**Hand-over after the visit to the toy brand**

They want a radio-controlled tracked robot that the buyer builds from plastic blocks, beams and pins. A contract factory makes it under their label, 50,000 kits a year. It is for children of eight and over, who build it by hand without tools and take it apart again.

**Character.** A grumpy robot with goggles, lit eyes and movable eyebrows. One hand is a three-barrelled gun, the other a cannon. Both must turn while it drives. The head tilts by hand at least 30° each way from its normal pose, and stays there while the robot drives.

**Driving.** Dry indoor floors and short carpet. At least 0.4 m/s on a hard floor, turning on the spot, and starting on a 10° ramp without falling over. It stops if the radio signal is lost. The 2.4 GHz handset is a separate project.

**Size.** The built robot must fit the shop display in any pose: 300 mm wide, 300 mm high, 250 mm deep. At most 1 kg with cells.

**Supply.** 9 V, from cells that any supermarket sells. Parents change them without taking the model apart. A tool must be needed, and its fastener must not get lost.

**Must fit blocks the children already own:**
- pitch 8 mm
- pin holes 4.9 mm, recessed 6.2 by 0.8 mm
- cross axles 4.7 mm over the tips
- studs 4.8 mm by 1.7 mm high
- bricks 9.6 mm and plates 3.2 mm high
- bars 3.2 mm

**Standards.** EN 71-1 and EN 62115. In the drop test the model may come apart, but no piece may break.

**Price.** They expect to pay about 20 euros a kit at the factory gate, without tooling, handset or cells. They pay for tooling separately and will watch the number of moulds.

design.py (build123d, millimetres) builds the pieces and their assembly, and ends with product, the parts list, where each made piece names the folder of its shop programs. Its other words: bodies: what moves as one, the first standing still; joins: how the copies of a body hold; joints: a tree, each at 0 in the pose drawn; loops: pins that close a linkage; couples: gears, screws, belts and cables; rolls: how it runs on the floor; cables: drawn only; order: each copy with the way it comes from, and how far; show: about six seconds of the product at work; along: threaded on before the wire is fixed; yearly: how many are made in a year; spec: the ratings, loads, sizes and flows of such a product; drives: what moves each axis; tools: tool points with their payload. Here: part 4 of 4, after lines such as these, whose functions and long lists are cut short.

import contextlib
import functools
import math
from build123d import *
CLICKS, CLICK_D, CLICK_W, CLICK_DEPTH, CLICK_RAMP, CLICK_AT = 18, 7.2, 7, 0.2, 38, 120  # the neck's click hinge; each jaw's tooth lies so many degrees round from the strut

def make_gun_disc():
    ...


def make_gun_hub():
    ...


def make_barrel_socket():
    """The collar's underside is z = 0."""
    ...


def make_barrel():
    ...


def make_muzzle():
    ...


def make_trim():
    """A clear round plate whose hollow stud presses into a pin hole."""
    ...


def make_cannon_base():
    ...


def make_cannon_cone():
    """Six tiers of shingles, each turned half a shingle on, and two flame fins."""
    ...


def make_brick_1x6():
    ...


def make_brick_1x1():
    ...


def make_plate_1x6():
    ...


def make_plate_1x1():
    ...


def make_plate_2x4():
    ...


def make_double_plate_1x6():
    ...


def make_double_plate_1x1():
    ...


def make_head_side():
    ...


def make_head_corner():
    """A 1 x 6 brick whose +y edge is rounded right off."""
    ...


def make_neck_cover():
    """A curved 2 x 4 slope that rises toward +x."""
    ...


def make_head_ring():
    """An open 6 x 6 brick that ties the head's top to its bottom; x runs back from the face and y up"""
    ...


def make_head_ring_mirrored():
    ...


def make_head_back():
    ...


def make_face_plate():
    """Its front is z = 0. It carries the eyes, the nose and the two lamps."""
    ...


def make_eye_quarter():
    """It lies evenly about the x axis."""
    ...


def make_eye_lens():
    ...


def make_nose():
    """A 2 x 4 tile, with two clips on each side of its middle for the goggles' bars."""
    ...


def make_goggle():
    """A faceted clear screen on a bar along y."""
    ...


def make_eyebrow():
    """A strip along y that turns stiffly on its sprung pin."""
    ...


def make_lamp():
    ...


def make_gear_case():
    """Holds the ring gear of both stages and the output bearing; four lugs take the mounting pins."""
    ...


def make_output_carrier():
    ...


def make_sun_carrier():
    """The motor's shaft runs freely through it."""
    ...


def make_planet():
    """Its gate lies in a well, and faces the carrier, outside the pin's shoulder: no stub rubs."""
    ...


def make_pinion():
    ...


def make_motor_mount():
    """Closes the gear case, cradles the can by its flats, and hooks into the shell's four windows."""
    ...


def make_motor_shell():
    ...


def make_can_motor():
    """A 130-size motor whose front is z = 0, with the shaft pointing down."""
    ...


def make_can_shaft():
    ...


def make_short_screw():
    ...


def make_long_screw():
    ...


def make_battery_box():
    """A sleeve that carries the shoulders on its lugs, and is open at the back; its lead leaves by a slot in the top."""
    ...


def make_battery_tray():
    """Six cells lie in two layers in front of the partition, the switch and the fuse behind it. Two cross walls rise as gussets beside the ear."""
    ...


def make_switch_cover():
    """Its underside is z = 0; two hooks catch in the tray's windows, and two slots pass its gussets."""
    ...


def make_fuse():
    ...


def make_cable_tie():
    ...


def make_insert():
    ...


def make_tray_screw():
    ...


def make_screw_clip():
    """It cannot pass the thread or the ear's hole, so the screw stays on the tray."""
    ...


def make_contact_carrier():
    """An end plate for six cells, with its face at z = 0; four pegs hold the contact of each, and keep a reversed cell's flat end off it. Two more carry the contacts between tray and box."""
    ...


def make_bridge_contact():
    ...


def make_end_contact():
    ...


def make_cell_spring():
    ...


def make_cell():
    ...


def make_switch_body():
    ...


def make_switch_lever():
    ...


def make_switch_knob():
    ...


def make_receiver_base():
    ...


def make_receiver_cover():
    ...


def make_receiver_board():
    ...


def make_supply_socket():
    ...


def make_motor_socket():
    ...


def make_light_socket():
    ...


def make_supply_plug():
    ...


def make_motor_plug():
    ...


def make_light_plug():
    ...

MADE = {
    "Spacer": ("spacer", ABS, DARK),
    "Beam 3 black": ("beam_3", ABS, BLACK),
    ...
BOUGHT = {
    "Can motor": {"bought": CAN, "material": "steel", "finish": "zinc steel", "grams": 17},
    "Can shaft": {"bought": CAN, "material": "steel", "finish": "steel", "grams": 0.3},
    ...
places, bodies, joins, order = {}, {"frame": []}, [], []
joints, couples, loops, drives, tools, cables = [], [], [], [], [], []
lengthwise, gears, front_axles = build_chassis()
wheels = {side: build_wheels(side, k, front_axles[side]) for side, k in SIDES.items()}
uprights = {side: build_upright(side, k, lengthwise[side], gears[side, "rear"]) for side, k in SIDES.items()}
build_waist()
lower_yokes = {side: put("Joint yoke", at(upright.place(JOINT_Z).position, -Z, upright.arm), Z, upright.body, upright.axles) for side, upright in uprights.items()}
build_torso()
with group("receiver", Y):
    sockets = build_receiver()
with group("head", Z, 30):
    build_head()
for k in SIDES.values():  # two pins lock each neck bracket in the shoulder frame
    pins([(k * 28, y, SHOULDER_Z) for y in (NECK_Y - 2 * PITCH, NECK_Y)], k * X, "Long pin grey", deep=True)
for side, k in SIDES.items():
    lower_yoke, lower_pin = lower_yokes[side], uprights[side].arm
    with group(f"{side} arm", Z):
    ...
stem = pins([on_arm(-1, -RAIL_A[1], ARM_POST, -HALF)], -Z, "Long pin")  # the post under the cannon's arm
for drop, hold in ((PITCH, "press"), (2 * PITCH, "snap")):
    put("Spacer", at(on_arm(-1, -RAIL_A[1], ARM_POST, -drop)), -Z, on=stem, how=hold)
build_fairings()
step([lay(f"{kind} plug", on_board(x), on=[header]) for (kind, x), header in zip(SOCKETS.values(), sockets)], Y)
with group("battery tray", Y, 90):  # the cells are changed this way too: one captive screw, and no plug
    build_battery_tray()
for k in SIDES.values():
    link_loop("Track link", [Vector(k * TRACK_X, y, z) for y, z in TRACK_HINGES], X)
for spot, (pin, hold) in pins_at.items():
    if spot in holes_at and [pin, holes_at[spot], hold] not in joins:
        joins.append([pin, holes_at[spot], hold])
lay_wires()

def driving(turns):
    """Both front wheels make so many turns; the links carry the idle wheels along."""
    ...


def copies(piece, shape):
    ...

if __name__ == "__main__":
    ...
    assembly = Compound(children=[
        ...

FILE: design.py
        *copies("Gun disc", make_gun_disc()),  # Gun disc
        *copies("Gun hub", make_gun_hub()),  # Gun hub
        *copies("Barrel socket", make_barrel_socket()),  # Barrel socket
        *copies("Barrel", make_barrel()),  # Barrel
        *copies("Muzzle", make_muzzle()),  # Muzzle
        *copies("Trim", make_trim()),  # Trim
        *copies("Cannon base", make_cannon_base()),  # Cannon base
        *copies("Cannon cone", make_cannon_cone()),  # Cannon cone
        *copies("Brick 1x6", make_brick_1x6()),  # Brick 1x6
        *copies("Brick 1x1", make_brick_1x1()),  # Brick 1x1
        *copies("Plate 1x6", make_plate_1x6()),  # Plate 1x6
        *copies("Plate 1x1", make_plate_1x1()),  # Plate 1x1
        *copies("Plate 2x4", make_plate_2x4()),  # Plate 2x4
        *copies("Double plate 1x6", make_double_plate_1x6()),  # Double plate 1x6
        *copies("Double plate 1x1", make_double_plate_1x1()),  # Double plate 1x1
        *copies("Head ring", make_head_ring()),  # Head ring
        *copies("Head ring mirrored", make_head_ring_mirrored()),  # Head ring mirrored
        *copies("Head corner", make_head_corner()),  # Head corner
        *copies("Head side", make_head_side()),  # Head side
        *copies("Head back", make_head_back()),  # Head back
        *copies("Neck cover", make_neck_cover()),  # Neck cover
        *copies("Face plate", make_face_plate()),  # Face plate
        *copies("Eye quarter", make_eye_quarter()),  # Eye quarter
        *copies("Eye lens", make_eye_lens()),  # Eye lens
        *copies("Nose", make_nose()),  # Nose
        *copies("Goggle", make_goggle()),  # Goggle
        *copies("Eyebrow", make_eyebrow()),  # Eyebrow
        *copies("Gear case", make_gear_case()),  # Gear case
        *copies("Output carrier", make_output_carrier()),  # Output carrier
        *copies("Sun carrier", make_sun_carrier()),  # Sun carrier
        *copies("Planet", make_planet()),  # Planet
        *copies("Pinion", make_pinion()),  # Pinion
        *copies("Motor mount", make_motor_mount()),  # Motor mount
        *copies("Motor shell", make_motor_shell()),  # Motor shell
        *copies("Battery box", make_battery_box()),  # Battery box
        *copies("Battery tray", make_battery_tray()),  # Battery tray
        *copies("Switch cover", make_switch_cover()),  # Switch cover
        *copies("Contact carrier", make_contact_carrier()),  # Contact carrier
        *copies("Bridge contact", make_bridge_contact()),  # Bridge contact
        *copies("End contact", make_end_contact()),  # End contact
        *copies("Cell spring", make_cell_spring()),  # Cell spring
        *copies("Switch knob", make_switch_knob()),  # Switch knob
        *copies("Receiver base", make_receiver_base()),  # Receiver base
        *copies("Receiver cover", make_receiver_cover()),  # Receiver cover
        *copies("Receiver board", make_receiver_board()),  # Receiver board
        *copies("Can motor", make_can_motor()),  # Can motor
        *copies("Can shaft", make_can_shaft()),  # Can shaft
        *copies("Switch body", make_switch_body()),  # Switch body
        *copies("Switch lever", make_switch_lever()),  # Switch lever
        *copies("Supply socket", make_supply_socket()),  # Supply socket
        *copies("Motor socket", make_motor_socket()),  # Motor socket
        *copies("Light socket", make_light_socket()),  # Light socket
        *copies("Supply plug", make_supply_plug()),  # Supply plug
        *copies("Motor plug", make_motor_plug()),  # Motor plug
        *copies("Light plug", make_light_plug()),  # Light plug
        *copies("Cell", make_cell()),  # Cell
        *copies("Fuse", make_fuse()),  # Fuse
        *copies("Cable tie", make_cable_tie()),  # Cable tie
        *copies("Insert", make_insert()),  # Insert
        *copies("Tray screw", make_tray_screw()),  # Tray screw
        *copies("Screw clip", make_screw_clip()),  # Screw clip
        *copies("Lamp", make_lamp()),  # Lamp
        *copies("Short screw", make_short_screw()),  # Short screw
        *copies("Long screw", make_long_screw()),  # Long screw
    ])

product = {
    "name": "Tracked building-block robot",
    "yearly": 50000,
    "pieces": {name: {"folder": folder, "material": material, "finish": finish} for name, (folder, material, finish) in MADE.items()} | BOUGHT,
    "bodies": bodies,
    "joins": joins,
    "joints": joints,
    "couples": couples,
    "loops": loops,
    "drives": drives,
    "tools": tools,
    # Supply: six AA cells, 9 V, through a 1.35 A resettable fuse, which a short trips even on used cells, and the slide switch in the tray, its two nose contacts, the box's springs and the supply plug, to a 3 A resettable fuse on the receiver.
    # 9 V rail, 2.8 A at most: a DRV8833 with one 1.5 A bridge for each motor (0.12 A free, 0.4 A driving, 1.3 A stalled until the motor's own PTC cuts in);
    # its shunts limit each bridge to 1.33 A, in a reversal too. Both eye LEDs lie in series behind 220 ohm and a transistor, 12 mA.
    # 3.3 V rail, 30 mA from a regulator: the controller and the 2.4 GHz radio. The controller ramps each track to full speed, or to rest, in 0.4 s: 0.2 g, and the robot tips at 0.5.
    # Without a signal the bridges are off; the switch cuts everything. There are no brakes, encoders or sensors.
    # The kit's handset is a controller in a case of its own, and is left out
    # The supply has an XH plug and the lights a three-way PH plug, which fit no other socket. A motor's two-way PH plug finds no circuit in the lights' socket, whose middle way is dead.
    "cables": cables,
    "order": order,
    "rolls": {"along": [0, -1, 0], "wheels": [["left track", wheels["left"]]], "driven_by": "left track"},
    "show": [
        {"light": True, "seconds": 0.5},
        {"move": {"left eyebrow": 40, "right eyebrow": 40, "neck": 2 * 360 / CLICKS}, "seconds": 1},
        {"move": {"left eyebrow": 0, "right eyebrow": 0, "neck": 0}, "seconds": 0.8},
        {"move": driving(2), "seconds": 2.4},
        {"move": driving(0.5), "seconds": 1.6},
    ],
    "spec": {"grams": 800, "volts": 9, "size": [260, 210, 260]},  # the mass is an estimate, with cells
}
